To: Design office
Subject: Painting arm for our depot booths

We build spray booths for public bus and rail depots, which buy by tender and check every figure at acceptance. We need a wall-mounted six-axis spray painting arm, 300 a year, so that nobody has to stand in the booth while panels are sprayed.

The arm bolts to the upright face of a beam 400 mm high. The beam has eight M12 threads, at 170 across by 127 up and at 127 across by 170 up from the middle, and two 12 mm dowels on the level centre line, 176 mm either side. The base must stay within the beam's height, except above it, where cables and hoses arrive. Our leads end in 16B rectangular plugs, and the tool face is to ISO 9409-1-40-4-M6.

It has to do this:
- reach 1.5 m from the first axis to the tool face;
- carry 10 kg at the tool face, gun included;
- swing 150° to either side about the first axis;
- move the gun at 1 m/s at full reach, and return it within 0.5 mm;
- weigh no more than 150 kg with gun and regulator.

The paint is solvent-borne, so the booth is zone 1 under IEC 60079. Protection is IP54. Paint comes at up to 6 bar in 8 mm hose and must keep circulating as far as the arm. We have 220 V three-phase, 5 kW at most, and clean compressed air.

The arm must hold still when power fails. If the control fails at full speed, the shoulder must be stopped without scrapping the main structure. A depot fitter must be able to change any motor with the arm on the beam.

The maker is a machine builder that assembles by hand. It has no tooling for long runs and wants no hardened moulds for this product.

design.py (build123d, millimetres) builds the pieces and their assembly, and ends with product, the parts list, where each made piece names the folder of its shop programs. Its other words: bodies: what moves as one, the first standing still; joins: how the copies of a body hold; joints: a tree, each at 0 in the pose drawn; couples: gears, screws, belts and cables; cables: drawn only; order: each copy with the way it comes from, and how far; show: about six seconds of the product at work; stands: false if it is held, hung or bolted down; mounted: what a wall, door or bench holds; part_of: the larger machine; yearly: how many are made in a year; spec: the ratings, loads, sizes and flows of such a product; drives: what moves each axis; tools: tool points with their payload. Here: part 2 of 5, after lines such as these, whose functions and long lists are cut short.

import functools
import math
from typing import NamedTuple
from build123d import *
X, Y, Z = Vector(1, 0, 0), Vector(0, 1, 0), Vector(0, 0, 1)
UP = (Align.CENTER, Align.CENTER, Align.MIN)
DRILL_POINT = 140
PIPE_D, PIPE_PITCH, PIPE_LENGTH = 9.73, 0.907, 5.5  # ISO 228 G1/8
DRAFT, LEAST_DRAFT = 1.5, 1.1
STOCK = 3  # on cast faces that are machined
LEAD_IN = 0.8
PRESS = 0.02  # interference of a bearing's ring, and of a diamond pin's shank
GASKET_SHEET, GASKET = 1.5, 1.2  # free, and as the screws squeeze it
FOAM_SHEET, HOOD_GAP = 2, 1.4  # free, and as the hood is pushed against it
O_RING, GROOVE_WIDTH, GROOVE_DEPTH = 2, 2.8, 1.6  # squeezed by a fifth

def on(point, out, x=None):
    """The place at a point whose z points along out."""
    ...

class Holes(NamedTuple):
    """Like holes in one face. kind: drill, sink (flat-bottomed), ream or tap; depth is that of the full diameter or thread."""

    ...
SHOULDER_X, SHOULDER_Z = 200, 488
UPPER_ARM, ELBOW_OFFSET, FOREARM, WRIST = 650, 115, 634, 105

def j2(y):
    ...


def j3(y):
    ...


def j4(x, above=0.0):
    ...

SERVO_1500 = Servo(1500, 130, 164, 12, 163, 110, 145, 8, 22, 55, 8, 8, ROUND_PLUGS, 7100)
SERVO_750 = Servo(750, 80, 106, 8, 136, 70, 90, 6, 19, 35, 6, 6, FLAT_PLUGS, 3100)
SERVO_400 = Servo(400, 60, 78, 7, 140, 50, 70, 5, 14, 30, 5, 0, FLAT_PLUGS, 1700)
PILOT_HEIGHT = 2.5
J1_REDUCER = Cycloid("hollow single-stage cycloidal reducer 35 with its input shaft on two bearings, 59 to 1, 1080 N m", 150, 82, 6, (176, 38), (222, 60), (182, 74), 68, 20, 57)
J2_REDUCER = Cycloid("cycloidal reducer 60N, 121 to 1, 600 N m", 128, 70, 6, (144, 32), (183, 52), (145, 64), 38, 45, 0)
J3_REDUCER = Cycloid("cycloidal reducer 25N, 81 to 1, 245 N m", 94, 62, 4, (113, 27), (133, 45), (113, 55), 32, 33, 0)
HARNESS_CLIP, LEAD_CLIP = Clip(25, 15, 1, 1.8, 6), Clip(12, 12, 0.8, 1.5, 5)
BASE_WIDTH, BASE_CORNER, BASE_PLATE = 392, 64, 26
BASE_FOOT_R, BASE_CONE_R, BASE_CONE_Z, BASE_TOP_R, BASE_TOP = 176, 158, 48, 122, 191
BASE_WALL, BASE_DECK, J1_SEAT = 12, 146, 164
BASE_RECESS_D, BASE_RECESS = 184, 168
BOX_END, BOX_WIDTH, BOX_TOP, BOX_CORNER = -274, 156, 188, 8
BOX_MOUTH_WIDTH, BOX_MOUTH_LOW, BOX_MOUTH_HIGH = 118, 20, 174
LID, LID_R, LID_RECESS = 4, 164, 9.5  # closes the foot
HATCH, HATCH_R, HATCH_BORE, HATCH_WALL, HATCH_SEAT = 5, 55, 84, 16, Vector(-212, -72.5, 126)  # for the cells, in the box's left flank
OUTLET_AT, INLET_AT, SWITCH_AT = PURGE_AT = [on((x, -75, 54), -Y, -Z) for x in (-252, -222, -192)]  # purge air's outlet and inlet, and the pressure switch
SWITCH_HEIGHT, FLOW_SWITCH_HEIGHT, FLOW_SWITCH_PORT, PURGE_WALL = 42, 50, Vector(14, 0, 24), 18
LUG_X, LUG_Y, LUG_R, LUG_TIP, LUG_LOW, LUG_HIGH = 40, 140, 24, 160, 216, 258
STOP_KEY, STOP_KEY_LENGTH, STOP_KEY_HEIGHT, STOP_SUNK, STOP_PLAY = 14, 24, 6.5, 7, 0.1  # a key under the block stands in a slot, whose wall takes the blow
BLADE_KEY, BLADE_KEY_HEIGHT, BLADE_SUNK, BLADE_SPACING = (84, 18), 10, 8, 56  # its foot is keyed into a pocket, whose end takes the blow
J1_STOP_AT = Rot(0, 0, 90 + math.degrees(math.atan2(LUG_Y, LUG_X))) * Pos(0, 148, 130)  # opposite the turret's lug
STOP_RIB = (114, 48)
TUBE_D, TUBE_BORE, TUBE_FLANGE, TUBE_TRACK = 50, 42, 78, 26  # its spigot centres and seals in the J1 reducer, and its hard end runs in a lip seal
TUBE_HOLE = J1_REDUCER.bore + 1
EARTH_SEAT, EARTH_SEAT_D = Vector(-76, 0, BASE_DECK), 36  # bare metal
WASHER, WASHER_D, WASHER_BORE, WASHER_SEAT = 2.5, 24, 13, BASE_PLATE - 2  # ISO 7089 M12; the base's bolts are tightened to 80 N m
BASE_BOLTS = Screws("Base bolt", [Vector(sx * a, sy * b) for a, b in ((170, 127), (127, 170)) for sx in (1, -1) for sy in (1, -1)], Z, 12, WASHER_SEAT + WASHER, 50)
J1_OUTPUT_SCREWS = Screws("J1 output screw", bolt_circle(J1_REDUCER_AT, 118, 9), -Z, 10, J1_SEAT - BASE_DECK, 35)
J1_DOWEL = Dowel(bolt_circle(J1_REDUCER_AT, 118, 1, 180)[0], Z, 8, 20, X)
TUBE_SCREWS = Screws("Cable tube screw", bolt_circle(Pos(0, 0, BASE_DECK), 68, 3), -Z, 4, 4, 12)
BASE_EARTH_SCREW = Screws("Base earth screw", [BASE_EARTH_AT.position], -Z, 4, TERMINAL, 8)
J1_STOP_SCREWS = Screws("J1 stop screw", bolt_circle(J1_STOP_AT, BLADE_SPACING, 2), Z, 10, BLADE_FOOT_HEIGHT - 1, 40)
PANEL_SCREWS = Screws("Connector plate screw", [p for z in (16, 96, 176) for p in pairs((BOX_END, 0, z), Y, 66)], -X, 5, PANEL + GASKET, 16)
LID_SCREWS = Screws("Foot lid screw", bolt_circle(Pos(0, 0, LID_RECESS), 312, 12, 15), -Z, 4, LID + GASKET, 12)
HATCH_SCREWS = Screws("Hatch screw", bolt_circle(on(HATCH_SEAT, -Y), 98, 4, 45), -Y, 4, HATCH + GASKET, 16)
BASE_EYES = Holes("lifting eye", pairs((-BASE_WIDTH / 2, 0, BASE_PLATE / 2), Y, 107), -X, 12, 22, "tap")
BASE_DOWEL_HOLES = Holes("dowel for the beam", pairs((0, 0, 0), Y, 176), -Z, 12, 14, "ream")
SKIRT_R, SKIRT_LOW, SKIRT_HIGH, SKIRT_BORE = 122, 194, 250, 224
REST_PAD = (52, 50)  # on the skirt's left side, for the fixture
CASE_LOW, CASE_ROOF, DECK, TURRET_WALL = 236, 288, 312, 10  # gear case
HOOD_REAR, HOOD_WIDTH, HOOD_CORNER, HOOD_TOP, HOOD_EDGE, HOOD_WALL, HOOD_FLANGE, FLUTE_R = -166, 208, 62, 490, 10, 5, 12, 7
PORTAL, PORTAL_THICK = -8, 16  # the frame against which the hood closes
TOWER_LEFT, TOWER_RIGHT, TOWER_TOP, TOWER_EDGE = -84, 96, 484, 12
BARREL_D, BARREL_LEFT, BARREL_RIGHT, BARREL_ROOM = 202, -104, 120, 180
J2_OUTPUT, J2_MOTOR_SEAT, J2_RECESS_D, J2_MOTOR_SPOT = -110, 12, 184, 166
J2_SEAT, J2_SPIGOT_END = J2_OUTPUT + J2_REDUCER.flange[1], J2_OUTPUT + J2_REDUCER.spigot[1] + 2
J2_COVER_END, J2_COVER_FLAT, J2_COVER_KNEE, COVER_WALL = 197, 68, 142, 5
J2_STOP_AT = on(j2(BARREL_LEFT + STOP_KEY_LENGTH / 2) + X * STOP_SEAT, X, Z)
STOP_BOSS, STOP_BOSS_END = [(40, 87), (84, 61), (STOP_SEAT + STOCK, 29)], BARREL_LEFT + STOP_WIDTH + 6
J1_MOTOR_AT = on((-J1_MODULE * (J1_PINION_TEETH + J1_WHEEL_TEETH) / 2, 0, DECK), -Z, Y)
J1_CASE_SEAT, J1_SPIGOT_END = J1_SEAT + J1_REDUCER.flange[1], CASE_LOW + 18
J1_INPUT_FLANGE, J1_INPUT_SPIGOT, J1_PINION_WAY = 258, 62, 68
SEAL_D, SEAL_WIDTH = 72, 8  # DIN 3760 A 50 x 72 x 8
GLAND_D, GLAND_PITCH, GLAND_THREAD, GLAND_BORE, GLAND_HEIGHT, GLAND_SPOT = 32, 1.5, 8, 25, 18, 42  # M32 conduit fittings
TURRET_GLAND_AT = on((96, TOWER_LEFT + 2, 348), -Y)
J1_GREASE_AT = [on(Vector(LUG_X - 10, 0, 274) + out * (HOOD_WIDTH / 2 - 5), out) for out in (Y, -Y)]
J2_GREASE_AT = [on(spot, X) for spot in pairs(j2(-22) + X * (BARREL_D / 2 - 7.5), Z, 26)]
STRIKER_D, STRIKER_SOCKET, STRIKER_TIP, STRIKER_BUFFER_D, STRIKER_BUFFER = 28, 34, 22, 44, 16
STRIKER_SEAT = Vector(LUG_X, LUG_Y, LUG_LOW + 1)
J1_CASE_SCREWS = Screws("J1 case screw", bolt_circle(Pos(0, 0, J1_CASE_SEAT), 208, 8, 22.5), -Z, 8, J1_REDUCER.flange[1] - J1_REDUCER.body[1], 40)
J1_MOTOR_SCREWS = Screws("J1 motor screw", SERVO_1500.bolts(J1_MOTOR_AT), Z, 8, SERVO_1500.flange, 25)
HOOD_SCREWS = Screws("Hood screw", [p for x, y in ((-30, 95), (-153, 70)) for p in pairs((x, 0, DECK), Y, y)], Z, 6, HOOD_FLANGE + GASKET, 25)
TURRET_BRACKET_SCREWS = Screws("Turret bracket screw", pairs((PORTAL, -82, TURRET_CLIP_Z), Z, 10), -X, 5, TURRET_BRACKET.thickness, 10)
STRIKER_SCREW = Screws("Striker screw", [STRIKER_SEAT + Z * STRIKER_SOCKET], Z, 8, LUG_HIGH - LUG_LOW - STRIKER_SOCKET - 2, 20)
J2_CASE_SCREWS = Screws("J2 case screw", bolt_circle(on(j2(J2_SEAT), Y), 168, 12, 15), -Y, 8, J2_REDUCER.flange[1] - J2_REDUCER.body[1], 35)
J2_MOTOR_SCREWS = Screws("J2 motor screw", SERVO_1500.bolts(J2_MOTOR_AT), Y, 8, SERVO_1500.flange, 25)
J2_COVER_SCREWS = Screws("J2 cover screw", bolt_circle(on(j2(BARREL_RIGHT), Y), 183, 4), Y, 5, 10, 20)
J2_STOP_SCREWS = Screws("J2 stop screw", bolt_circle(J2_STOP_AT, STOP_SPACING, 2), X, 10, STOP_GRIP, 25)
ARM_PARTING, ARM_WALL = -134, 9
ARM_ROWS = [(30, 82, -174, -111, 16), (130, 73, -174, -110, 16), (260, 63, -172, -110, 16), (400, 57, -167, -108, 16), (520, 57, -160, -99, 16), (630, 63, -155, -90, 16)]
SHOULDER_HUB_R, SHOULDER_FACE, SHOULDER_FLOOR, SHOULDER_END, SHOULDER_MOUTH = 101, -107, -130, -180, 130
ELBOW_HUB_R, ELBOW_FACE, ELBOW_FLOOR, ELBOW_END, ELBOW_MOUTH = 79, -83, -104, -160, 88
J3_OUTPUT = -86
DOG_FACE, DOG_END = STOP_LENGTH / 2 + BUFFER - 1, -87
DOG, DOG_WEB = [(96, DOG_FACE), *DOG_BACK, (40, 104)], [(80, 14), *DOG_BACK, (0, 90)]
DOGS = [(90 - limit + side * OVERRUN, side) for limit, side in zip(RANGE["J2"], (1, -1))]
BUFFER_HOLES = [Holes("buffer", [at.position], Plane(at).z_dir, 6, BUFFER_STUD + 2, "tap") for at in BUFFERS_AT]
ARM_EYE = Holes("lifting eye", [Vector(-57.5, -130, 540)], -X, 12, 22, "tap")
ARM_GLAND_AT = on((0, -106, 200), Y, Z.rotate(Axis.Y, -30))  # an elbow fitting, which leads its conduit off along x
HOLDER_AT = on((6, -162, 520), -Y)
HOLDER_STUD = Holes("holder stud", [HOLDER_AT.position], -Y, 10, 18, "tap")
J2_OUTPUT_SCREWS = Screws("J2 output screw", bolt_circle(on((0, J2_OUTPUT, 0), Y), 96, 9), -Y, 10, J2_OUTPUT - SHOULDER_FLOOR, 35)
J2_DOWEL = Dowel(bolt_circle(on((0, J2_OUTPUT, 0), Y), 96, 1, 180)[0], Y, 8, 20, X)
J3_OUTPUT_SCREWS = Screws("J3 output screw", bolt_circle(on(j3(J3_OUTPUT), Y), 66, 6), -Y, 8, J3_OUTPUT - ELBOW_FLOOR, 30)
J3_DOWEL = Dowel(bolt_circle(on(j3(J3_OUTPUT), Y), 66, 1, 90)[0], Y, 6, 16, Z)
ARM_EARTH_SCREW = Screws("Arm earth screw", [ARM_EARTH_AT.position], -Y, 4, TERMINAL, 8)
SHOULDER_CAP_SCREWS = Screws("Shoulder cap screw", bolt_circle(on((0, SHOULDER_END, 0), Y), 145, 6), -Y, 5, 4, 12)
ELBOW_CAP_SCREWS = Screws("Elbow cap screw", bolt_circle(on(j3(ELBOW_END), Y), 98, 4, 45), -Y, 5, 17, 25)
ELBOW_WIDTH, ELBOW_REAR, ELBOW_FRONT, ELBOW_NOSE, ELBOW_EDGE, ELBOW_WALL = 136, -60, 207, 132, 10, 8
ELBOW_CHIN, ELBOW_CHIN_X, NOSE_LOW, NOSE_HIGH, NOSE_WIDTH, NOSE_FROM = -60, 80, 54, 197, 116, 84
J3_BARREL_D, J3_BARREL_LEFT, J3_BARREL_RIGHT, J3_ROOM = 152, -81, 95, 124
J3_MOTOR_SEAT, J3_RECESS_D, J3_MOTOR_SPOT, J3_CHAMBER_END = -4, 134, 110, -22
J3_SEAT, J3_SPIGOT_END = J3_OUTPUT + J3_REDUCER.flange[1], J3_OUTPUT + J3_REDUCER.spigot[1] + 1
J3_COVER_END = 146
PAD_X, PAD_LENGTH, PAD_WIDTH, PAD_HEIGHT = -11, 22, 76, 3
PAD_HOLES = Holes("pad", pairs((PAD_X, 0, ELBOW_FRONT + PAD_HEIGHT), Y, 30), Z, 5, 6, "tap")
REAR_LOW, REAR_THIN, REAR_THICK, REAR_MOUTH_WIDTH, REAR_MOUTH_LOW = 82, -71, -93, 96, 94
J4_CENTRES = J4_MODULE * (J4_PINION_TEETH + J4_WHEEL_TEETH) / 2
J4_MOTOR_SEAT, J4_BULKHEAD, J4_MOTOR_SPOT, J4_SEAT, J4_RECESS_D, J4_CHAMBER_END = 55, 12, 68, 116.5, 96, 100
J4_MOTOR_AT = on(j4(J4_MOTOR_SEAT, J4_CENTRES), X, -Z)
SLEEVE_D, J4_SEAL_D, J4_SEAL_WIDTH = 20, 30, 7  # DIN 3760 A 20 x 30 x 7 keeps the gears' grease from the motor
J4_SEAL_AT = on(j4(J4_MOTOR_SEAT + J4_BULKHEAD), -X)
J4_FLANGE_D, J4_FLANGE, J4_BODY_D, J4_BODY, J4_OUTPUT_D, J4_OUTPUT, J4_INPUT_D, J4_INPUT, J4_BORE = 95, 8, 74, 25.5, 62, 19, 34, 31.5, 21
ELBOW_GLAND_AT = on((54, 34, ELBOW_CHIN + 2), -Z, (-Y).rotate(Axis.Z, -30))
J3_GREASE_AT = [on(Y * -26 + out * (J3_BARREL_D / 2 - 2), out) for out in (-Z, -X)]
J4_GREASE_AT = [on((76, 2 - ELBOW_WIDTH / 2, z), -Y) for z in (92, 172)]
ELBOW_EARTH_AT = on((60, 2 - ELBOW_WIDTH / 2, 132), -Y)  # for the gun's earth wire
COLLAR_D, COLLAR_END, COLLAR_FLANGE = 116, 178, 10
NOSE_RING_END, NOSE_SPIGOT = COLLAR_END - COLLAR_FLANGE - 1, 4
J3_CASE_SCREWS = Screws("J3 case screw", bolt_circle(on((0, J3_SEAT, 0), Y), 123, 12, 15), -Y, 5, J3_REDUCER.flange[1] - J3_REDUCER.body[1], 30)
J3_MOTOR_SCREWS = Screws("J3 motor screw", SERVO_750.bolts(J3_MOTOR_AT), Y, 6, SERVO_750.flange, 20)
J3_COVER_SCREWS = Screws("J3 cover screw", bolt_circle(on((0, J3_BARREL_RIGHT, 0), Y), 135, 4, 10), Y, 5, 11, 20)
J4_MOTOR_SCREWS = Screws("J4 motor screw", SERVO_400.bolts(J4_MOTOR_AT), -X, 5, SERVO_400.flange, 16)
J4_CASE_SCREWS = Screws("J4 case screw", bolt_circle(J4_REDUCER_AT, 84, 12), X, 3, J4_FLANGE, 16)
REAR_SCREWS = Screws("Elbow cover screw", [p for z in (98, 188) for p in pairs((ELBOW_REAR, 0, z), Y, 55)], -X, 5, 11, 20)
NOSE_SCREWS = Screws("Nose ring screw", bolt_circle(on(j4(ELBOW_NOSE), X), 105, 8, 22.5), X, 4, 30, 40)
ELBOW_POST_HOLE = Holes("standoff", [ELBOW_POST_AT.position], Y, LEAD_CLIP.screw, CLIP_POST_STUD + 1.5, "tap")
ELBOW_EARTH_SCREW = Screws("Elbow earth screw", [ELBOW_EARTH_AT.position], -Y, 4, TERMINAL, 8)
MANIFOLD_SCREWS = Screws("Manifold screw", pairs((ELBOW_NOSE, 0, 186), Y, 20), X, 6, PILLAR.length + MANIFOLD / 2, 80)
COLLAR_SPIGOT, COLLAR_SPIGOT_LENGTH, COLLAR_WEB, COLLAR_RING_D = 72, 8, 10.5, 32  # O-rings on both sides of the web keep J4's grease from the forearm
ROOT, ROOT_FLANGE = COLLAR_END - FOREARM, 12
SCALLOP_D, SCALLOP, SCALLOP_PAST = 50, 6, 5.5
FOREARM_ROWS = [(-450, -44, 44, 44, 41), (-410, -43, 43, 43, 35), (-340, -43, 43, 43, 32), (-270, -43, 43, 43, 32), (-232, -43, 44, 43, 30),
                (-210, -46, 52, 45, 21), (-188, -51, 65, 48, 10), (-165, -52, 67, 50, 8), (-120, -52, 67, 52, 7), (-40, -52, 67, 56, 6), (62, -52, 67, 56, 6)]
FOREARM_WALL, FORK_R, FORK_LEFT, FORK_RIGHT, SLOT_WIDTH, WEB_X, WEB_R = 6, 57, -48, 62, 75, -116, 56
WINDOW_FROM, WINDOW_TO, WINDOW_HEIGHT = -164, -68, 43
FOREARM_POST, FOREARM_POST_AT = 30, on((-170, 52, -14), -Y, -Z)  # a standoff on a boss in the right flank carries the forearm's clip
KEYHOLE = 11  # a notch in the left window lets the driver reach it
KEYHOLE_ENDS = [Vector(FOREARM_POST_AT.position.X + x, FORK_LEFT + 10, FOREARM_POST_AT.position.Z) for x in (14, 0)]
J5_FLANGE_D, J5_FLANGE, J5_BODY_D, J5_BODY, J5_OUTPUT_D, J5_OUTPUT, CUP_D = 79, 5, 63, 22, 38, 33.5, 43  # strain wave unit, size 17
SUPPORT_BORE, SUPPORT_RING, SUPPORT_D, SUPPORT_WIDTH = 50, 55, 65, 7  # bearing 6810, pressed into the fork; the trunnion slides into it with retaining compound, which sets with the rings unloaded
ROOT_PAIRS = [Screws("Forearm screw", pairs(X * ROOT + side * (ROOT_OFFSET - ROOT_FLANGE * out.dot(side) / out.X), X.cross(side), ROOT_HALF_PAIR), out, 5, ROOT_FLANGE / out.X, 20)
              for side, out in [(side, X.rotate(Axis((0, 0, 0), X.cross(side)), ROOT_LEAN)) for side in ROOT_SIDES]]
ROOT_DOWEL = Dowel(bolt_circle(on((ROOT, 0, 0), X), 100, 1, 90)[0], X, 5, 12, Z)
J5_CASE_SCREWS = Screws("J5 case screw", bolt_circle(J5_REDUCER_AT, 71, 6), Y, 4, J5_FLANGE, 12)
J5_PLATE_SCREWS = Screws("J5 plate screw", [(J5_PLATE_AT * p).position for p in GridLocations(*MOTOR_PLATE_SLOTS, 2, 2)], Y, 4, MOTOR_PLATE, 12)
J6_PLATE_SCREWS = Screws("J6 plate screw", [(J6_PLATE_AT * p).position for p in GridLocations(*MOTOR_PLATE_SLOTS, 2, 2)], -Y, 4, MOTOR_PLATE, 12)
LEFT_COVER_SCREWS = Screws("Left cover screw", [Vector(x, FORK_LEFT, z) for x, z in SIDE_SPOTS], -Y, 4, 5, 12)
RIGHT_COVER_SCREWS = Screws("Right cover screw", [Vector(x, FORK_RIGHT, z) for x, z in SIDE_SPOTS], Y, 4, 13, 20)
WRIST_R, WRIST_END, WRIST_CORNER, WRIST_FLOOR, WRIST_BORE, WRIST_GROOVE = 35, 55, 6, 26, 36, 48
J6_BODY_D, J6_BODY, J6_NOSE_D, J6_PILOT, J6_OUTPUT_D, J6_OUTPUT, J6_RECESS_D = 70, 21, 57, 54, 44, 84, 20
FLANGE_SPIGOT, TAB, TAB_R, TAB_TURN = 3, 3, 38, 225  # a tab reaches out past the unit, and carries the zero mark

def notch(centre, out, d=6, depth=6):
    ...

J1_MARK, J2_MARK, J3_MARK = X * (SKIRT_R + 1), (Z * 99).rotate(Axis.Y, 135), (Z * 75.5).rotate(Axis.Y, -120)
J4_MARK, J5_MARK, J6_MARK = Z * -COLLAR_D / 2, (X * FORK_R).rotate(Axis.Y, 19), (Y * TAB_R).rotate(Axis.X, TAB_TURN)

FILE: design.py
MARKS = {
    "base": [notch(J1_MARK + Z * BASE_TOP, Z)],
    "turret": [notch(J1_MARK + Z * SKIRT_LOW, -Z), notch(J2_MARK + j2(BARREL_LEFT), -Y)],
    "upper arm": [notch(J2_MARK + Y * SHOULDER_FACE, Y), notch(J3_MARK + j3(ELBOW_FACE), Y)],
    "elbow": [notch(J3_MARK + Y * J3_BARREL_LEFT, -Y)],
    "nose ring": [notch(J4_MARK + j4(NOSE_RING_END), X)],
    "collar": [notch(J4_MARK + X * (ROOT - COLLAR_FLANGE), -X)],
    "forearm": [notch(J5_MARK + Y * FORK_LEFT, -Y, 4, 11)],
    "wrist": [notch(J5_MARK - Y * WRIST_R, -Y, 4, 3.5), Holes("zero mark", [J6_MARK + X * WRIST_END], X, 4, 12, "ream")],
    "flange": [notch(J6_MARK + X * J6_OUTPUT, -X, 4, TAB + 0.5)],
}


# ---- Features that many pieces share
def drill(*groups):
    """Cuts holes into the piece that is being built; threads are plain, at their major diameter."""
    cutters = []
    for holes in groups:
        d, depth = holes.pilot
        point = 0 if holes.flat else d / 2 / math.tan(math.radians(DRILL_POINT / 2))
        step = [(holes.d / 2, -holes.depth), (d / 2, -holes.depth)] if d < holes.d else []
        outline = Wire.make_polygon([(r, 0, z) for r, z in [(0, 0), (holes.d / 2, 0), *step, (d / 2, -depth), (0, -depth - point)]])
        cutter = Solid.revolve(Face(outline), 360, Axis.Z)
        cutters += [cutter.moved(on(spot, holes.out)) for spot in holes.spots]
    add(cutters, mode=Mode.SUBTRACT)


def bore(mouth, out, d, depth, lead_in=LEAD_IN):
    """Cuts a flat-bottomed bore with a lead-in chamfer."""
    rim = [(d / 2 + lead_in, 0), (d / 2, -lead_in)] if lead_in else [(d / 2, 0)]
    outline = Wire.make_polygon([(r, 0, z) for r, z in [(0, 0), *rim, (d / 2, -depth), (0, -depth)]])
    add(Solid.revolve(Face(outline), 360, Axis.Z).moved(on(mouth, out)), mode=Mode.SUBTRACT)


def spot_face(centre, out, d, height=6):
    """Cuts away what stands over a round face."""
    bore(Vector(centre) + out * height, out, d, height, 0)


def ring_bore(mouth, out, d, depth):
    """Cuts a bore whose mouth is widened for an O-ring on the spigot that goes in."""
    bore(mouth, out, d + 2 * GROOVE_DEPTH, GROOVE_WIDTH, 0.3)
    bore(mouth, out, d, depth, 0)


def slot_ends(place, along):
    """The slot for a stop block's key is open toward along, and has its round end beyond the key."""
    floor, half = (place * Pos(0, 0, -STOP_SUNK)).position, STOP_KEY_LENGTH / 2
    return floor + along * (half + 21), floor - along * (half + 1)


def stop_slot(place, along, width):
    mouth, end = slot_ends(place, along)
    with BuildSketch(Plane((mouth + end) / 2, along, Plane(place).z_dir), mode=Mode.PRIVATE) as slot:
        SlotCenterToCenter((mouth - end).length, width)
    extrude(slot.sketch, 2 * STOP_SUNK, mode=Mode.SUBTRACT)


def scallops(pair):
    """The places of the discs that cut the seats of a pair of the forearm's screws."""
    outward = pair.out.cross(pair.out.cross(X)).normalized()
    return [on(seat + outward * (SCALLOP_D / 2 - SCALLOP_PAST), pair.out, outward) for seat in pair.seats()]


def leaning(holes):
    """Holes that enter a face at a slant begin a little above it."""
    return holes._replace(spots=[spot + holes.out for spot in holes.spots], depth=holes.depth + 1)


def block(x, y, z, mode=Mode.ADD):
    """A box between pairs of coordinates."""
    with Locations((min(x), min(y), min(z))):
        Box(*(abs(b - a) for a, b in (x, y, z)), align=(Align.MIN,) * 3, mode=mode)


def drum(start, way, d, length, draft=0.0, mode=Mode.ADD):
    """A cylinder from start along way; with draft it narrows as it goes."""
    with Locations(on(start, way)):
        if draft:
            Cone(d / 2, d / 2 - length * math.tan(math.radians(draft)), length, align=UP, mode=mode)
        else:
            Cylinder(d / 2, length, align=UP, mode=mode)


def slab(outline, low, high, edge=0.0):
    """An outline in the parting plane, drawn out with draft to both sides along its normal, with rounded far edges."""
    with BuildPart() as body:
        for amount in (low, high):
            extrude(outline, amount, taper=DRAFT)
        if edge:
            ends = body.faces().filter_by(Plane(outline.face())).sort_by(Axis((0, 0, 0), outline.face().normal_at()))
            fillet(ends[0].edges() + ends[-1].edges(), edge)
    return body.part


def side_view(points, radius, y=0.0):
    """A rounded outline through points (x, z), facing +y."""
    with BuildSketch() as view:
        Polygon(*[(z, x) for x, z in points], align=None)
        fillet(view.vertices(), radius)
    face = Plane.ZX.offset(y) * view.sketch.face()
    return face if face.normal_at().Y > 0 else -face


def section(plane, left, right, low, high, radius):
    """A rounded section of a cast beam. It is widest at the parting, v = 0, and leans in from there."""
    lean = math.tan(math.radians(DRAFT))
    with BuildSketch() as cut:
        Polygon((right, 0), (right - high * lean, high), (left + high * lean, high), (left, 0), (left - low * lean, low), (right + low * lean, low), align=None)
        fillet([v for v in cut.vertices() if abs(v.Y) > 1], radius)
    return plane * cut.sketch.face()


def between(rows, count):
    """Rows at even steps along their first value, on smooth curves that don't overshoot the given ones."""
    rates = [[(v - u) / (b[0] - a[0]) for u, v in zip(a, b)] for a, b in zip(rows, rows[1:])]
    slopes = [rates[0], *([2 * p * q / (p + q) if p * q > 0 else 0 for p, q in zip(a, b)] for a, b in zip(rates, rates[1:])), rates[-1]]
    for i in range(count):
        s = rows[0][0] + (rows[-1][0] - rows[0][0]) * i / (count - 1)
        k = max(n for n in range(len(rates)) if rows[n][0] <= s + 1e-9)
        h = rows[k + 1][0] - rows[k][0]
        t = (s - rows[k][0]) / h
        yield [(1 + 2 * t) * (1 - t) ** 2 * a + t * (1 - t) ** 2 * h * p + t * t * (3 - 2 * t) * b + t * t * (t - 1) * h * q
               for a, b, p, q in zip(rows[k], rows[k + 1], slopes[k], slopes[k + 1])]


def gland_hole(place, depth=15):
    return Holes("conduit fitting", [place.position], Plane(place).z_dir, GLAND_D, depth, "tap", GLAND_PITCH)


def pipe_port(point, out):
    return Holes("port G1/8", [Vector(point)], out, PIPE_D, 7, "tap", PIPE_PITCH)


def grease_holes(places, depth):
    return [holes for at, out in [(place.position, Plane(place).z_dir) for place in places] for holes in (
        Holes("grease plug seat", [at + out * 6], out, 16, 6, "sink"), Holes("grease plug", [at], out, 10, 9.5, "tap", 1), Holes("grease way", [at], out, 6, depth))]


# ---- Castings. A skin is the outside as cast, with its machining stock; a room is what the cores leave free.
def base_skin():
    with BuildPart() as skin:
        with BuildSketch(Plane.XY.offset(-STOCK)) as plate:
            Rectangle(BASE_WIDTH, BASE_WIDTH)
            chamfer(plate.vertices(), BASE_CORNER)
            fillet(plate.vertices(), 6)
        extrude(amount=BASE_PLATE + STOCK, taper=DRAFT)
        fillet(skin.faces().sort_by(Axis.Z)[-1].edges(), 3)
        with BuildSketch(Plane.XZ) as cone:
            Polygon((0, 0), (BASE_FOOT_R, 0), (BASE_FOOT_R - 1, BASE_PLATE + 3), (BASE_CONE_R + 2, BASE_PLATE + 8), (BASE_CONE_R, BASE_CONE_Z), (BASE_TOP_R, BASE_TOP + STOCK), (0, BASE_TOP + STOCK), align=None)
            fillet([v for v in cone.vertices() if abs(v.X - BASE_CONE_R - 2) < 0.1], 12)
        revolve(axis=Axis.Z)
        with BuildPart() as box:  # connector box
            with BuildSketch(Plane.XY.offset(-STOCK)):
                with Locations((BOX_END - 5.8, 0)):
                    Rectangle(180, BOX_WIDTH, align=(Align.MIN, Align.CENTER))
            extrude(amount=BOX_TOP + STOCK, taper=LEAST_DRAFT)
            fillet(box.faces().sort_by(Axis.Z)[-1].edges().filter_by(Axis.X), BOX_CORNER)
        with BuildSketch(Plane(J1_STOP_AT * Pos(0, -2, -J1_STOP_AT.position.Z))):  # rib under the J1 stop
            RectangleRounded(*STOP_RIB, 12)
        extrude(amount=J1_STOP_AT.position.Z + BLADE_SUNK, taper=DRAFT)
        drum((0, 0, BASE_RECESS + STOCK), Z, BASE_RECESS_D - 2 * STOCK, BASE_TOP - BASE_RECESS + 1, -DRAFT, Mode.SUBTRACT)
    return skin.part


def base_room():
    with BuildPart() as room:
        with BuildSketch(Plane.XZ) as cone:
            Polygon((0, -30), (BASE_CONE_R - BASE_WALL, -30), (BASE_CONE_R - BASE_WALL + 1, -STOCK), (BASE_CONE_R - BASE_WALL, BASE_CONE_Z), (BASE_TOP_R, BASE_DECK - 2), (0, BASE_DECK - 2), align=None)
            fillet(cone.vertices().group_by(Axis.Y)[-1].sort_by(Axis.X)[-1], 10)
        revolve(axis=Axis.Z)
        with BuildPart():  # the connector box ends on the cone's wall
            with BuildSketch(Plane.YZ.offset(BOX_END - 30)):
                with Locations((0, BOX_MOUTH_LOW)):
                    RectangleRounded(BOX_MOUTH_WIDTH, BOX_MOUTH_HIGH - BOX_MOUTH_LOW, 8, align=(Align.CENTER, Align.MIN))
            extrude(amount=200)
            split(bisect_by=Plane((-BASE_CONE_R + 2, 0, BASE_CONE_Z), z_dir=(BASE_CONE_Z - BASE_TOP, 0, BASE_CONE_R - BASE_TOP_R - 6)))
        with BuildSketch(Plane.YZ.offset(-170)):  # cable way into the cone
            with Locations((0, BOX_MOUTH_LOW + 12)):
                RectangleRounded(BOX_MOUTH_WIDTH - 20, 100, 12, align=(Align.CENTER, Align.MIN))
        extrude(amount=80)
        drum((0, 0, BASE_DECK - 10), Z, TUBE_D - 4, 70, DRAFT)
    return room.part


PURGE_SPOTS = [at.position for at in PURGE_AT]
BASE_HOLES = [BASE_BOLTS._replace(grip=WASHER_SEAT).sunk(4, WASHER_D + 1), BASE_BOLTS.clear_from_joint(), BASE_DOWEL_HOLES, BASE_EYES, J1_OUTPUT_SCREWS.sunk(4),
              J1_OUTPUT_SCREWS.clear_from_joint(), J1_DOWEL.hole(1), J1_DOWEL.recess(),
              TUBE_SCREWS.tapped(), BASE_EARTH_SCREW.tapped(), J1_STOP_SCREWS.tapped(), PANEL_SCREWS.tapped(), LID_SCREWS.tapped(), HATCH_SCREWS.tapped(), *MARKS["base"],
              Holes("purge port seat", [p - Y * 4 for p in PURGE_SPOTS], -Y, 18, 4, "sink"), pipe_port(PURGE_SPOTS[0], -Y)._replace(spots=PURGE_SPOTS[::2]),
              Holes("purge way", PURGE_SPOTS[::2], -Y, 8, PURGE_WALL), pipe_port(INLET_AT.position, -Y)._replace(name="inlet G1/8", depth=PURGE_WALL)]


def blade_key(play=0.0):
    with BuildSketch() as key:
        SlotOverall(*(size + 2 * play for size in BLADE_KEY))
    return key.sketch.face()


def make_base():
    with BuildPart() as base:
        add(base_skin())
        add(base_room(), mode=Mode.SUBTRACT)
        for face in (Plane.XY, Plane((0, 0, BASE_TOP), z_dir=-Z), Plane.YZ.offset(BOX_END)):
            split(bisect_by=face)
        bore((0, 0, BASE_TOP), Z, BASE_RECESS_D, BASE_TOP - BASE_RECESS)
        bore((0, 0, BASE_RECESS), Z, J1_REDUCER.carrier, BASE_RECESS - J1_SEAT)
        bore((0, 0, J1_SEAT), Z, TUBE_HOLE, J1_SEAT, 0)
        spot_face((0, 0, BASE_DECK), -Z, TUBE_FLANGE + 4)
        spot_face(EARTH_SEAT, -Z, EARTH_SEAT_D)
        bore((0, 0, 0), -Z, 2 * LID_R + 2, LID_RECESS)
        spot_face(HATCH_SEAT, -Y, 2 * HATCH_R + 2)
        bore(HATCH_SEAT, -Y, HATCH_BORE, HATCH_WALL)
        extrude(J1_STOP_AT * blade_key(STOP_PLAY), BLADE_SUNK + STOCK, mode=Mode.SUBTRACT)
        drill(*BASE_HOLES)
    return base.part


def hood_plan(inset=0.0, front=PORTAL + 30):
    """The outline of the hood and of the gear case under it."""
    with BuildSketch() as plan:
        with Locations((HOOD_REAR + inset, 0)):
            Rectangle(front - HOOD_REAR - inset, HOOD_WIDTH - 2 * inset, align=(Align.MIN, Align.CENTER))
        fillet(plan.vertices().group_by(Axis.X)[0], HOOD_CORNER - inset)
    return plan.sketch.face()


def tower_view(inset=0.0):
    foot = SKIRT_R - 14 - inset
    return side_view([(PORTAL + 2 - 6 * inset, CASE_ROOF - 24), (foot, CASE_ROOF - 24), (SHOULDER_X + 78 - inset, SHOULDER_Z - 52), (SHOULDER_X, SHOULDER_Z + 60 - inset),
                      (SHOULDER_X - 112, TOWER_TOP - inset), (PORTAL + 2 - 6 * inset, TOWER_TOP - inset)], 18)


def stop_boss_view(grow=0.0, y=STOP_BOSS_END):
    """The boss under the J2 stop, facing the barrel's left end."""
    flank = [(SHOULDER_X + r + grow * (k > 0), half + grow) for k, (r, half) in enumerate(STOP_BOSS)]
    return -side_view([(x, SHOULDER_Z - half) for x, half in flank] + [(x, SHOULDER_Z + half) for x, half in flank[::-1]], 4, y)


def turret_skin():
    with BuildPart() as skin:
        with BuildPart():  # gear case
            add(slab(side_view([(HOOD_REAR - 3, CASE_LOW), (SKIRT_R - 10, CASE_LOW), (SKIRT_R - 10, DECK + STOCK + 2), (HOOD_REAR - 3, DECK + STOCK + 2)], 6), -110, 110))
            with BuildSketch(Plane.XY.offset(CASE_LOW - 1)) as plan:
                with Locations((HOOD_REAR - 4, 0)):
                    Rectangle(SKIRT_R - 8 - HOOD_REAR + 4, HOOD_WIDTH + 2, align=(Align.MIN, Align.CENTER))
                rear, front = plan.vertices().group_by(Axis.X)
                fillet(front, 80)
                fillet(plan.vertices().group_by(Axis.X)[0], HOOD_CORNER)
            extrude(amount=DECK, mode=Mode.INTERSECT)
        with BuildSketch(Plane.XZ):  # skirt round the J1 reducer
            Polygon((0, SKIRT_LOW - STOCK - 4), (SKIRT_R, SKIRT_LOW - 2.5), (SKIRT_R, SKIRT_HIGH), (SKIRT_R - 26, SKIRT_HIGH + 12), (0, SKIRT_HIGH + 12), align=None)
        revolve(axis=Axis.Z)
        add(slab(tower_view(), TOWER_LEFT, TOWER_RIGHT, TOWER_EDGE))
        with BuildPart():  # frame for the hood
            add(slab(side_view([(PORTAL - STOCK - 2, CASE_ROOF), (PORTAL + PORTAL_THICK, CASE_ROOF), (PORTAL + PORTAL_THICK, HOOD_TOP + 2), (PORTAL - STOCK - 2, HOOD_TOP + 2)], 4), -110, 110))
            with BuildSketch(Plane.YZ) as frame:
                Polygon((-HOOD_WIDTH / 2, CASE_ROOF - 1), (HOOD_WIDTH / 2, CASE_ROOF - 1), (HOOD_WIDTH / 2 - 4, HOOD_TOP), (0, HOOD_TOP + 3), (4 - HOOD_WIDTH / 2, HOOD_TOP), align=None)
                fillet(frame.vertices().group_by(Axis.Y)[1], HOOD_EDGE)
            extrude(amount=30, both=True, mode=Mode.INTERSECT)
        drum(j2(0), Y, BARREL_D, BARREL_RIGHT + STOCK, DRAFT)
        drum(j2(0), -Y, BARREL_D, STOCK - BARREL_LEFT, DRAFT)
        extrude(stop_boss_view(), STOP_BOSS_END - BARREL_LEFT + STOCK, -Y, taper=DRAFT)
        with BuildPart():  # lug for the J1 striker
            with BuildSketch(Plane.XY.offset(LUG_LOW - 5)):
                Polygon((LUG_X - LUG_R - 4, 0), (LUG_X + LUG_R + 4, 0), (LUG_X + LUG_R, LUG_Y), (LUG_X - LUG_R, LUG_Y), align=None)
                with Locations((LUG_X, LUG_Y)):
                    Circle(LUG_R)
            extrude(amount=LUG_HIGH - LUG_LOW + 10)
            with BuildSketch(Plane.YZ):
                Polygon((0, LUG_LOW - 4.9), (LUG_TIP, LUG_LOW - 0.7), (LUG_TIP, LUG_HIGH - 0.4), (0, LUG_HIGH + 4), align=None)
            extrude(amount=100, mode=Mode.INTERSECT)
        with BuildSketch(Plane.XZ):
            with Locations((0, (SKIRT_LOW + SKIRT_HIGH) / 2)):
                RectangleRounded(*REST_PAD, 8)
        extrude(amount=SKIRT_R + 1, taper=DRAFT)
    return skin.part


def turret_room():
    with BuildPart() as room:
        with BuildPart() as tower:
            extrude(tower_view(TURRET_WALL).moved(Pos(0, TOWER_LEFT + TURRET_WALL)), TOWER_RIGHT - TOWER_LEFT - 2 * TURRET_WALL)
            split(bisect_by=Plane.XY.offset(DECK + STOCK + 3))
            split(bisect_by=Plane.YZ.offset(PORTAL - 30))
            drum(j2(-120), Y, BARREL_D - 2, 240, mode=Mode.SUBTRACT)
        with BuildPart() as chamber:  # J1 gears
            with BuildSketch(Plane.XY.offset(CASE_LOW + 14)):
                with Locations((HOOD_REAR + TURRET_WALL, 0)):
                    RectangleRounded(SKIRT_R - 22 - HOOD_REAR - TURRET_WALL, HOOD_WIDTH - 3 * TURRET_WALL, 70, align=(Align.MIN, Align.CENTER))
            extrude(amount=CASE_ROOF - CASE_LOW - 14)
            fillet(chamber.faces().sort_by(Axis.Z)[-1].edges(), 6)
        drum((0, 0, SKIRT_LOW - 30), Z, SKIRT_BORE - 2 * STOCK, J1_CASE_SEAT - STOCK - SKIRT_LOW + 30)
        drum((0, 0, SKIRT_LOW), Z, J1_REDUCER.spigot[0] - 2 * STOCK, J1_SPIGOT_END - SKIRT_LOW - 1)
        drum((J1_MOTOR_AT.position.X, 0, CASE_ROOF - 1), Z, J1_PINION_WAY, 50)
        with BuildPart():  # J2 motor, between four ribs for the cover's screws
            drum(j2(J2_MOTOR_SEAT + STOCK), Y, BARREL_ROOM, BARREL_RIGHT - J2_MOTOR_SEAT)
            for spot in J2_COVER_SCREWS.spots:
                drum(spot + Y * 10, -Y, 14, BARREL_RIGHT + 10, mode=Mode.SUBTRACT)
        drum(j2(BARREL_RIGHT), Y, J2_MOTOR_SPOT, 30, DRAFT)
        drum(j2(58), (-X).rotate(Axis.Y, -22), 52, BARREL_D / 2 + 12)  # cable way to the J2 motor
        drum(j2(J2_SEAT - STOCK), -Y, J2_RECESS_D - 2 * STOCK, J2_SEAT - BARREL_LEFT + 25, DRAFT)
        drum(j2(J2_SEAT - 5), Y, J2_REDUCER.spigot[0] - 2 * STOCK, 30)
        drum(j2(J2_SEAT + 24), Y, BARREL_ROOM - 8, J2_MOTOR_SEAT - J2_SEAT - 48)
        drum(j2(J2_SEAT), Y, SERVO_1500.pilot - 2 * STOCK, 80)
    return room.part


TURRET_HOLES = [J1_CASE_SCREWS.tapped(), J1_MOTOR_SCREWS.tapped(), HOOD_SCREWS.tapped(), STRIKER_SCREW.sunk(4), STRIKER_SCREW.clear_from_joint(), J2_CASE_SCREWS.tapped(),
                J2_MOTOR_SCREWS.tapped(), J2_COVER_SCREWS.tapped(), J2_STOP_SCREWS.tapped(20), gland_hole(TURRET_GLAND_AT), *grease_holes(J1_GREASE_AT + J2_GREASE_AT, 22), *MARKS["turret"]]


def make_turret():
    with BuildPart() as turret:
        add(turret_skin())
        add(turret_room(), mode=Mode.SUBTRACT)
        split(bisect_by=Plane.XY.offset(SKIRT_LOW))
        block((HOOD_REAR - 10, PORTAL), (-120, 120), (DECK, HOOD_TOP + 10), Mode.SUBTRACT)
        bore((0, 0, SKIRT_LOW), -Z, SKIRT_BORE, J1_CASE_SEAT - SKIRT_LOW)
        bore((0, 0, J1_CASE_SEAT), -Z, J1_REDUCER.spigot[0], J1_SPIGOT_END - J1_CASE_SEAT)
        bore((0, 0, CASE_ROOF), -Z, SEAL_D, SEAL_WIDTH, 0.5)
        bore((0, 0, CASE_ROOF), -Z, TUBE_D + 2, DECK + STOCK + 4 - CASE_ROOF, 0)
        bore(J1_MOTOR_AT.position, Z, SERVO_1500.pilot, PILOT_HEIGHT + 1)
        spot_face(STRIKER_SEAT, -Z, STRIKER_BUFFER_D + 2)
        bore(STRIKER_SEAT, -Z, STRIKER_D, STRIKER_SOCKET, 0.5)
        spot_face(j2(BARREL_LEFT), -Y, BARREL_D + 20)
        bore(j2(BARREL_LEFT), -Y, J2_RECESS_D, J2_SEAT - BARREL_LEFT)
        bore(j2(J2_SEAT), -Y, J2_REDUCER.spigot[0], J2_SPIGOT_END - J2_SEAT)
        spot_face(j2(BARREL_RIGHT), Y, BARREL_D + 20)
        spot_face(j2(J2_MOTOR_SEAT), Y, J2_MOTOR_SPOT)
        bore(j2(J2_MOTOR_SEAT), Y, SERVO_1500.pilot, PILOT_HEIGHT + 1)
        spot_face(TURRET_GLAND_AT.position, -Y, GLAND_SPOT)
        split(bisect_by=Plane(J2_STOP_AT), keep=Keep.BOTTOM)
        stop_slot(J2_STOP_AT, -Y, STOP_KEY)
        drill(*TURRET_HOLES, TURRET_BRACKET_SCREWS.tapped())
    return turret.part


def arm_beam(wall=0.0):
    rows = between(ARM_ROWS, 11)
    return loft([section(Plane((0, ARM_PARTING, z), X, Z), wall - half, half - wall, outer - ARM_PARTING + wall, inner - ARM_PARTING - wall, radius - wall) for z, half, outer, inner, radius in rows],
                mode=Mode.PRIVATE)


def upper_arm_skin():
    with BuildPart() as skin:
        for z, r, inner, outer in ((0, SHOULDER_HUB_R, SHOULDER_FACE, SHOULDER_END), (UPPER_ARM, ELBOW_HUB_R, ELBOW_FACE, ELBOW_END)):
            with BuildSketch(Plane((0, 0, z), X, Z)) as hub:
                Polygon((0, inner + STOCK), (0, outer - STOCK), (r - 2, outer - STOCK), (r, ARM_PARTING), (r - 2, inner + STOCK), align=None)
                fillet(hub.vertices().group_by(Axis.Y)[0].sort_by(Axis.X)[-1], 10)
            revolve(axis=Axis((0, 0, z), Y))
        add(arm_beam())
        for turn, side in DOGS:
            web, dog = (side_view([(side * v, u) for u, v in outline], 4, ARM_PARTING).rotate(Axis.Y, turn) for outline in (DOG_WEB, DOG))
            add(slab(web, -14, ARM_ROWS[0][3] - ARM_PARTING - 2))
            extrude(dog, DOG_END - ARM_PARTING, taper=DRAFT)
        drum(ARM_GLAND_AT.position - Y * 12, Y, GLAND_SPOT + 6, 14, 10)
        drum(HOLDER_AT.position + Y * 10, -Y, 50, 12, 10)
    return skin.part


def upper_arm_room():
    with BuildPart() as room:
        with BuildPart():
            add(arm_beam(ARM_WALL))
            drum((0, SHOULDER_FLOOR - STOCK, 0), Y, 2 * SHOULDER_HUB_R - 8, 40, mode=Mode.SUBTRACT)
            drum(j3(ELBOW_FLOOR - STOCK), Y, 2 * ELBOW_HUB_R - 8, 40, mode=Mode.SUBTRACT)
            drum(HOLDER_AT.position, Y, 26, 24, mode=Mode.SUBTRACT)  # boss for the holder's stud
            drum(ARM_EYE.spots[0], X, 26, 32, mode=Mode.SUBTRACT)
        for z, r, floor, end, mouth in ((0, SHOULDER_HUB_R, SHOULDER_FLOOR, SHOULDER_END, SHOULDER_MOUTH), (UPPER_ARM, ELBOW_HUB_R, ELBOW_FLOOR, ELBOW_END, ELBOW_MOUTH)):
            with BuildPart() as hub:
                drum((0, floor - STOCK, z), -Y, 2 * (r - ARM_WALL - 3), floor - STOCK - end - 13)
                fillet(hub.edges().filter_by(GeomType.CIRCLE), 5)
            drum((0, end + 15, z), -Y, mouth - 2 * STOCK, 45, DRAFT)
    return room.part

UPPER_ARM_HOLES = [J2_OUTPUT_SCREWS.clear_from_joint(), J2_DOWEL.hole(1), J2_DOWEL.recess(), J3_OUTPUT_SCREWS.clear_from_joint(), J3_DOWEL.hole(1), J3_DOWEL.recess(),
                   SHOULDER_CAP_SCREWS.tapped(), ELBOW_CAP_SCREWS.tapped(), gland_hole(ARM_GLAND_AT, 18), HOLDER_STUD, ARM_EARTH_SCREW.tapped(), *MARKS["upper arm"]]
ARM_HUBS = [(0, SHOULDER_HUB_R, SHOULDER_FACE, J2_OUTPUT, J2_REDUCER.carrier, SHOULDER_FLOOR, SHOULDER_END, SHOULDER_MOUTH),
            (UPPER_ARM, ELBOW_HUB_R, ELBOW_FACE, J3_OUTPUT, J3_REDUCER.carrier, ELBOW_FLOOR, ELBOW_END, ELBOW_MOUTH)]


def make_upper_arm():
    with BuildPart() as arm:
        add(upper_arm_skin())
        add(upper_arm_room(), mode=Mode.SUBTRACT)
        for z, r, face, seat, pilot, floor, end, mouth in ARM_HUBS:
            spot_face((0, face, z), Y, 2 * r + 2)
            bore((0, face, z), Y, pilot, face - seat)
            spot_face((0, end, z), -Y, 2 * r + 2)
            bore((0, end, z), -Y, mouth, floor - end)
        spot_face(ARM_GLAND_AT.position, Y, GLAND_SPOT + 6)
        spot_face(HOLDER_AT.position, -Y, 50)
        drill(*UPPER_ARM_HOLES, *BUFFER_HOLES, ARM_EYE)
    return arm.part


def elbow_skin():
    rear, nose = ELBOW_REAR - STOCK - 2, ELBOW_NOSE + STOCK + 2
    with BuildPart() as skin:
        with BuildPart() as box:
            add(slab(side_view([(rear, 0), (0, ELBOW_CHIN), (ELBOW_CHIN_X, ELBOW_CHIN), (ELBOW_CHIN_X + 6, 20), (nose, NOSE_LOW - 8), (nose, NOSE_HIGH + 3), (NOSE_FROM, ELBOW_FRONT), (rear, ELBOW_FRONT)], 13),
                     -ELBOW_WIDTH / 2, ELBOW_WIDTH / 2, ELBOW_EDGE))
            for side in (1, -1):  # the flanks close in toward the forearm
                split(bisect_by=Plane((NOSE_FROM, side * (ELBOW_WIDTH / 2 + 0.5), 0), z_dir=(NOSE_WIDTH / 2 - ELBOW_WIDTH / 2, side * (NOSE_FROM - ELBOW_NOSE), 0)))
        add(slab(side_view([(rear, REAR_LOW - 4), (rear + 20, REAR_LOW - 4), (rear + 20, ELBOW_FRONT - 12), (rear, ELBOW_FRONT - 12)], 2).moved(Pos(-0.5, 0, 0)), 2 - ELBOW_WIDTH / 2, ELBOW_WIDTH / 2 - 2))
        drum((0, 0, 0), Y, J3_BARREL_D, J3_BARREL_RIGHT + STOCK, DRAFT)
        drum((0, 0, 0), -Y, J3_BARREL_D, STOCK - J3_BARREL_LEFT, DRAFT)
        front = ELBOW_FRONT + PAD_HEIGHT
        add(slab(side_view([(PAD_X - PAD_LENGTH / 2 - 3, front - 7), (PAD_X + PAD_LENGTH / 2 + 3, front - 7), (PAD_X + PAD_LENGTH / 2 - 2, front), (PAD_X - PAD_LENGTH / 2 + 2, front)], 2.4), -PAD_WIDTH / 2, PAD_WIDTH / 2))
    return skin.part


def elbow_room():
    inner, roof = ELBOW_WIDTH / 2 - ELBOW_WALL, ELBOW_FRONT - ELBOW_WALL - 1
    with BuildPart() as room:
        with BuildPart() as main:  # J4 motor and cables
            block((ELBOW_REAR + 14, J4_MOTOR_SEAT - STOCK), (-inner, inner), (30, roof))
            fillet(main.edges().filter_by(Axis.X), 8)
            drum((0, J3_MOTOR_SEAT + STOCK, 0), -Y, J3_BARREL_D, 80, mode=Mode.SUBTRACT)
        with BuildSketch(Plane.YZ.offset(ELBOW_REAR - 30)):
            with Locations((0, REAR_MOUTH_LOW)):
                RectangleRounded(REAR_MOUTH_WIDTH, roof - REAR_MOUTH_LOW, 12, align=(Align.CENTER, Align.MIN))
        extrude(amount=50)
        drum((0, J3_MOTOR_SEAT + STOCK, 0), Y, J3_ROOM, J3_BARREL_RIGHT - J3_MOTOR_SEAT)
        drum((0, J3_BARREL_RIGHT, 0), Y, J3_ROOM - 2, 30, DRAFT)
        with BuildPart() as way:  # cable way past the J3 motor
            block((20, ELBOW_CHIN_X - ELBOW_WALL), (8, inner - 1), (ELBOW_CHIN + 13, 62))
            fillet(way.edges().filter_by(Axis.Y), 5)
        drum((0, J3_SEAT - STOCK, 0), -Y, J3_RECESS_D - 2 * STOCK, J3_SEAT - J3_BARREL_LEFT + 25, DRAFT)
        drum((0, J3_SEAT - 5, 0), Y, J3_REDUCER.carrier + 8, J3_CHAMBER_END - J3_SEAT + 5)
        drum((0, J3_SEAT, 0), Y, SERVO_750.pilot - 2 * STOCK, 50)
        with BuildPart() as chamber:  # J4 gears
            block((J4_MOTOR_SEAT + J4_BULKHEAD, J4_CHAMBER_END), (4 - inner, inner - 4), (NOSE_LOW + 16, roof - 5))
            fillet(chamber.edges().filter_by(Axis.X), 14)
        drum(j4(J4_MOTOR_SEAT - 10, J4_CENTRES), X, SERVO_400.pilot - 2 * STOCK, 30)
        drum(j4(J4_CHAMBER_END - 2), X, J4_BODY_D - 2 * STOCK, 30)
        drum(j4(J4_SEAT + STOCK), X, J4_RECESS_D - 2 * STOCK, 45)
    return room.part


ELBOW_HOLES = [J3_CASE_SCREWS.tapped(), J3_MOTOR_SCREWS.tapped(), J3_COVER_SCREWS.tapped(), J4_MOTOR_SCREWS.tapped(J4_BULKHEAD + 2), J4_CASE_SCREWS.tapped(), REAR_SCREWS.tapped(),
               MANIFOLD_SCREWS.tapped(), Holes("J4 sleeve", [j4(J4_MOTOR_SEAT + J4_BULKHEAD)], X, SLEEVE_D + 1, J4_BULKHEAD + STOCK + 1), gland_hole(ELBOW_GLAND_AT), *grease_holes(J3_GREASE_AT, 26),
               *grease_holes(J4_GREASE_AT, 14), NOSE_SCREWS.tapped(), Holes("earth seat", [(ELBOW_EARTH_AT * Pos(5, 0, 3)).position], -Y, 20, 3, "sink"), ELBOW_EARTH_SCREW.tapped(), *MARKS["elbow"]]


def make_elbow():
    with BuildPart() as elbow:
        add(elbow_skin())
        add(elbow_room(), mode=Mode.SUBTRACT)
        for face in (Plane.ZX.offset(J3_BARREL_LEFT), Plane.XZ.offset(-J3_BARREL_RIGHT), Plane((ELBOW_NOSE, 0, 0), z_dir=-X)):
            split(bisect_by=face)
        block((ELBOW_REAR - 10, ELBOW_REAR), (-80, 80), (REAR_LOW - 6, ELBOW_FRONT + 5), Mode.SUBTRACT)
        bore((0, J3_BARREL_LEFT, 0), -Y, J3_RECESS_D, J3_SEAT - J3_BARREL_LEFT)
        bore((0, J3_SEAT, 0), -Y, J3_REDUCER.spigot[0], J3_SPIGOT_END - J3_SEAT, 0.5)
        spot_face((0, J3_MOTOR_SEAT, 0), Y, J3_MOTOR_SPOT)
        bore((0, J3_MOTOR_SEAT, 0), Y, SERVO_750.pilot, PILOT_HEIGHT + 1)
        with BuildSketch(Plane(J4_MOTOR_AT)):
            RectangleRounded(J4_MOTOR_SPOT, J4_MOTOR_SPOT, 20)
        extrude(amount=-2 * STOCK, mode=Mode.SUBTRACT)
        bore(J4_MOTOR_AT.position, -X, SERVO_400.pilot, PILOT_HEIGHT + 1)
        bore(j4(ELBOW_NOSE), X, J4_RECESS_D, ELBOW_NOSE - J4_SEAT)
        ring_bore(j4(J4_SEAT), X, J4_BODY_D, J4_SEAT - J4_CHAMBER_END + 1)
        bore(J4_SEAL_AT.position, X, J4_SEAL_D, J4_SEAL_WIDTH, 0.5)
        spot_face(ELBOW_GLAND_AT.position, -Z, GLAND_SPOT, 18)
        drill(*ELBOW_HOLES, PAD_HOLES, ELBOW_POST_HOLE)
    return elbow.part


def forearm_beam(wall=0.0):
    side = wall + 5 * bool(wall)  # the flanks are faced, and carry threads
    rows = between(FOREARM_ROWS, 30)
    return loft([section(Plane.YZ.offset(x), left + min(side, wall + max(-44 - left, 0)), right - min(side, wall + max(right - 44, 0)), wall - half, half - wall, max(radius - wall, 4))
                 for x, left, right, half, radius in rows], mode=Mode.PRIVATE)


def forearm_skin():
    half, lean = SLOT_WIDTH / 2, 70 * math.tan(math.radians(DRAFT))
    with BuildPart() as skin:
        add(forearm_beam())
        with BuildPart(mode=Mode.SUBTRACT):  # round ends of the prongs
            block((0, 80), (-80, 80), (-70, 70))
            drum((0, -90, 0), Y, 2 * FORK_R, 180, mode=Mode.SUBTRACT)
        with BuildPart(mode=Mode.SUBTRACT):  # slot for the wrist
            with BuildSketch(Plane.YZ.offset(WEB_X + 10)):
                Polygon((half, 0), (half + lean, 70), (-half - lean, 70), (-half, 0), (-half - lean, -70), (half + lean, -70), align=None)
            extrude(amount=200)
            drum((WEB_X, -90, 0), Y, 2 * WEB_R, 180, mode=Mode.SUBTRACT)
        with BuildSketch(Plane.XY):  # root flange
            Polygon((ROOT - STOCK - 2, 0), (ROOT - 2, COLLAR_D / 2), (ROOT + ROOT_FLANGE + 2, COLLAR_D / 2), (ROOT + ROOT_FLANGE + STOCK + 2, 0), align=None)
        revolve(axis=Axis.X)
    return skin.part


def forearm_room():
    with BuildPart() as room:
        add(forearm_beam(FOREARM_WALL))
        with BuildPart(mode=Mode.SUBTRACT):  # the web and the prongs stay solid
            block((WEB_X, 80), (-80, 80), (-70, 70))
            drum((WEB_X, -90, 0), Y, 2 * (WEB_R - 5), 180, mode=Mode.SUBTRACT)
        drum(FOREARM_POST_AT.position - Y * 2, Y, 16, 12, mode=Mode.SUBTRACT)  # boss for the clip's standoff
        split(bisect_by=Plane.YZ.offset(ROOT + ROOT_FLANGE + 6))
        drum((ROOT - 35, 0, 0), X, COLLAR_SPIGOT - 2 * STOCK, 60)
        with BuildSketch() as window:
            with Locations((WINDOW_FROM, FORK_LEFT - 28)):
                Rectangle(WINDOW_TO - WINDOW_FROM, FORK_RIGHT - FORK_LEFT + 56, align=(Align.MIN, Align.MIN))
        add(slab(window.sketch, -WINDOW_HEIGHT / 2, WINDOW_HEIGHT / 2, 3))
    return room.part


FOREARM_HOLES = [*[leaning(pair.clear_from_joint()) for pair in ROOT_PAIRS], ROOT_DOWEL.hole(-1), J5_CASE_SCREWS.tapped(), J5_PLATE_SCREWS.tapped(), J6_PLATE_SCREWS.tapped(),
                 LEFT_COVER_SCREWS.tapped(12), RIGHT_COVER_SCREWS.tapped(), Holes("standoff seat", [FOREARM_POST_AT.position - Y * 4], -Y, KEYHOLE - 0.5, 4, "sink"),
                 Holes("standoff", [FOREARM_POST_AT.position + Y * (FORK_RIGHT - FOREARM_POST_AT.position.Y)], Y, LEAD_CLIP.screw, FORK_RIGHT - FOREARM_POST_AT.position.Y + 4.5, "tap"), *MARKS["forearm"]]


def make_forearm():
    with BuildPart() as forearm:
        add(forearm_skin())
        add(forearm_room(), mode=Mode.SUBTRACT)
        split(bisect_by=Plane.YZ.offset(ROOT))
        block((-240, 70), (FORK_RIGHT, 80), (-70, 70), Mode.SUBTRACT)
        block((-240, 70), (-80, FORK_LEFT), (-70, 70), Mode.SUBTRACT)
        with Locations(*[place for pair in ROOT_PAIRS for place in scallops(pair)]):
            Cylinder(SCALLOP_D / 2, SCALLOP, align=UP, mode=Mode.SUBTRACT)
        with BuildSketch(on(sum(KEYHOLE_ENDS, Vector()) / 2, -Y)):
            SlotCenterToCenter((KEYHOLE_ENDS[0] - KEYHOLE_ENDS[1]).length, KEYHOLE)
        extrude(amount=KEYHOLE_ENDS[0].Y - FORK_LEFT, mode=Mode.SUBTRACT)
        ring_bore((ROOT, 0, 0), -X, COLLAR_SPIGOT, COLLAR_SPIGOT_LENGTH + 1)
        bore((0, FORK_RIGHT, 0), Y, J5_BODY_D, FORK_RIGHT, 0.5)
        bore((0, FORK_LEFT, 0), -Y, SUPPORT_D - PRESS, SUPPORT_WIDTH, 0.5)
        bore((0, FORK_LEFT, 0), -Y, SUPPORT_D - 4, -FORK_LEFT, 0)
        drill(*FOREARM_HOLES)
    return forearm.part


# ---- Cast covers. Each is drawn on its joint face, z = 0, and stands along z; stock lengthens its rim.
HOOD_AT = Pos(0, 0, DECK + GASKET)
J2_COVER_AT = on(j2(BARREL_RIGHT + GASKET), Y)
J3_COVER_AT = on((0, J3_BARREL_RIGHT + GASKET, 0), Y)
REAR_COVER_AT = on(j4(ELBOW_REAR - GASKET), -X, Z)
LEFT_COVER_AT = on((0, FORK_LEFT - GASKET, 0), -Y)
RIGHT_COVER_AT = on((0, FORK_RIGHT + GASKET, 0), Y)


def cup(outline, height, edge):
    """A drafted solid on an outline, with a rounded top edge; it reaches below z = 0 by the stock."""
    with BuildPart() as body:
        extrude(outline.moved(Pos(0, 0, -STOCK)), height + STOCK, taper=DRAFT)
        fillet(body.faces().sort_by(Axis.Z)[-1].edges(), edge)
    return body.part


def bosses(screws, place, d, height, draft=DRAFT):
    """Leaves metal round a cover's screws in the room that is being built."""
    for spot in screws.tapped().within(place).spots:
        drum((spot.X, spot.Y, -STOCK - 1), Z, d, height + STOCK + 1, -draft, Mode.SUBTRACT)


def cover_holes(screws, place, height, d=None):
    return [screws.sunk(height - screws.grip + GASKET + 1, d).within(place), screws.clear_from_joint().within(place)]


HOOD_HEIGHT = HOOD_TOP - DECK - GASKET
HOOD_HOLES = [HOOD_SCREWS.sunk(4, 2 * FLUTE_R - 1).within(HOOD_AT), HOOD_SCREWS.clear_from_joint().within(HOOD_AT)]


def hood_room():
    with BuildPart() as room:
        add(cup(hood_plan(HOOD_WALL, PORTAL + 40), HOOD_HEIGHT - HOOD_WALL, HOOD_EDGE - HOOD_WALL))
        bosses(HOOD_SCREWS, HOOD_AT, 2 * FLUTE_R + 9, HOOD_HEIGHT, LEAST_DRAFT)  # the rear ones clear the motor's corners by over 3 mm
    return room.part


def hood_casting():
    with BuildPart() as hood:
        add(cup(hood_plan(), HOOD_HEIGHT, HOOD_EDGE))
        add(hood_room(), mode=Mode.SUBTRACT)
        for spot in HOOD_SCREWS.spots:  # flutes for the screws, open to the outside
            way = Vector(min(spot.X - HOOD_REAR - HOOD_CORNER, 0), spot.Y - math.copysign(HOOD_WIDTH / 2 - HOOD_CORNER, spot.Y)).normalized()
            depth = HOOD_HEIGHT - HOOD_FLANGE - 1
            with BuildSketch(Plane((spot.X, spot.Y, HOOD_HEIGHT + 1), way, -Z)):
                with Locations((10, 0)):
                    SlotCenterToCenter(20, 2 * (FLUTE_R + depth * math.tan(math.radians(LEAST_DRAFT))))
            extrude(amount=depth, taper=LEAST_DRAFT, mode=Mode.SUBTRACT)
        split(bisect_by=Plane((PORTAL - HOOD_GAP + 2, 0, HOOD_HEIGHT), z_dir=Vector(-1, 0, -math.tan(math.radians(LEAST_DRAFT)))))
    return hood.part


def make_hood():
    with BuildPart() as hood:
        add(hood_casting())
        split(bisect_by=Plane.XY)
        split(bisect_by=Plane((PORTAL - HOOD_GAP, 0, 0), z_dir=-X))
        drill(*HOOD_HOLES)
    return hood.part


J2_COVER_R, J2_COVER_HEIGHT = 98, J2_COVER_END - BARREL_RIGHT - GASKET
J2_COVER_HOLES = cover_holes(J2_COVER_SCREWS, J2_COVER_AT, J2_COVER_HEIGHT, 14)


def j2_cover_shape(wall=0.0):
    knee, top = J2_COVER_KNEE - BARREL_RIGHT, J2_COVER_HEIGHT - wall
    with BuildPart() as shape:
        with BuildSketch(Plane.XZ) as half:
            Polygon((0, -STOCK), (J2_COVER_R - wall, -STOCK), (J2_COVER_R - wall - 1.5, knee + 20), (J2_COVER_R - wall - 12, top), (0, top), align=None)
            fillet(half.vertices().group_by(Axis.Y)[1], 40)
        revolve(axis=Axis.Z)
        for turn in range(0, 360, 90):  # four slanting flats
            flat = Plane((J2_COVER_FLAT - 1.2 * wall, 0, J2_COVER_HEIGHT), z_dir=(knee - J2_COVER_HEIGHT, 0, J2_COVER_FLAT - J2_COVER_R))
            split(bisect_by=Plane(Rot(0, 0, turn) * flat.location))
        fillet(shape.faces().sort_by(Axis.Z)[-1].edges(), 3)
    return shape.part


def j2_cover_casting():
    with BuildPart() as cover:
        add(j2_cover_shape())
        with BuildPart(mode=Mode.SUBTRACT):
            add(j2_cover_shape(COVER_WALL))
            bosses(J2_COVER_SCREWS, J2_COVER_AT, 21, J2_COVER_HEIGHT)
    return cover.part


def machined_cover(casting, holes):
    with BuildPart() as cover:
        add(casting)
        split(bisect_by=Plane.XY)
        drill(*holes)
    return cover.part


def make_j2_cover():
    return machined_cover(j2_cover_casting(), J2_COVER_HOLES)


J3_COVER_R, J3_COVER_HEIGHT = 73.5, J3_COVER_END - J3_BARREL_RIGHT - GASKET
J3_COVER_HOLES = cover_holes(J3_COVER_SCREWS, J3_COVER_AT, J3_COVER_HEIGHT, 14)


def j3_cover_casting():
    with BuildPart() as cover:
        add(cup(Face(Wire.make_circle(J3_COVER_R)), J3_COVER_HEIGHT, 6))
        with BuildPart(mode=Mode.SUBTRACT):
            add(cup(Face(Wire.make_circle(J3_COVER_R - COVER_WALL)), J3_COVER_HEIGHT - COVER_WALL, 3))
            bosses(J3_COVER_SCREWS, J3_COVER_AT, 21, J3_COVER_HEIGHT)
    return cover.part


def make_j3_cover():
    return machined_cover(j3_cover_casting(), J3_COVER_HOLES)


REAR_COVER_HOLES = cover_holes(REAR_SCREWS, REAR_COVER_AT, ELBOW_REAR - REAR_THICK)


def rear_plan(inset=0.0):
    with BuildSketch() as plan:
        with Locations((REAR_LOW - ELBOW_OFFSET + inset, 0)):
            RectangleRounded(ELBOW_FRONT - 2 - REAR_LOW - 2 * inset, ELBOW_WIDTH - 4 - 2 * inset, 14 - inset, align=(Align.MIN, Align.CENTER))
    return plan.sketch.face()
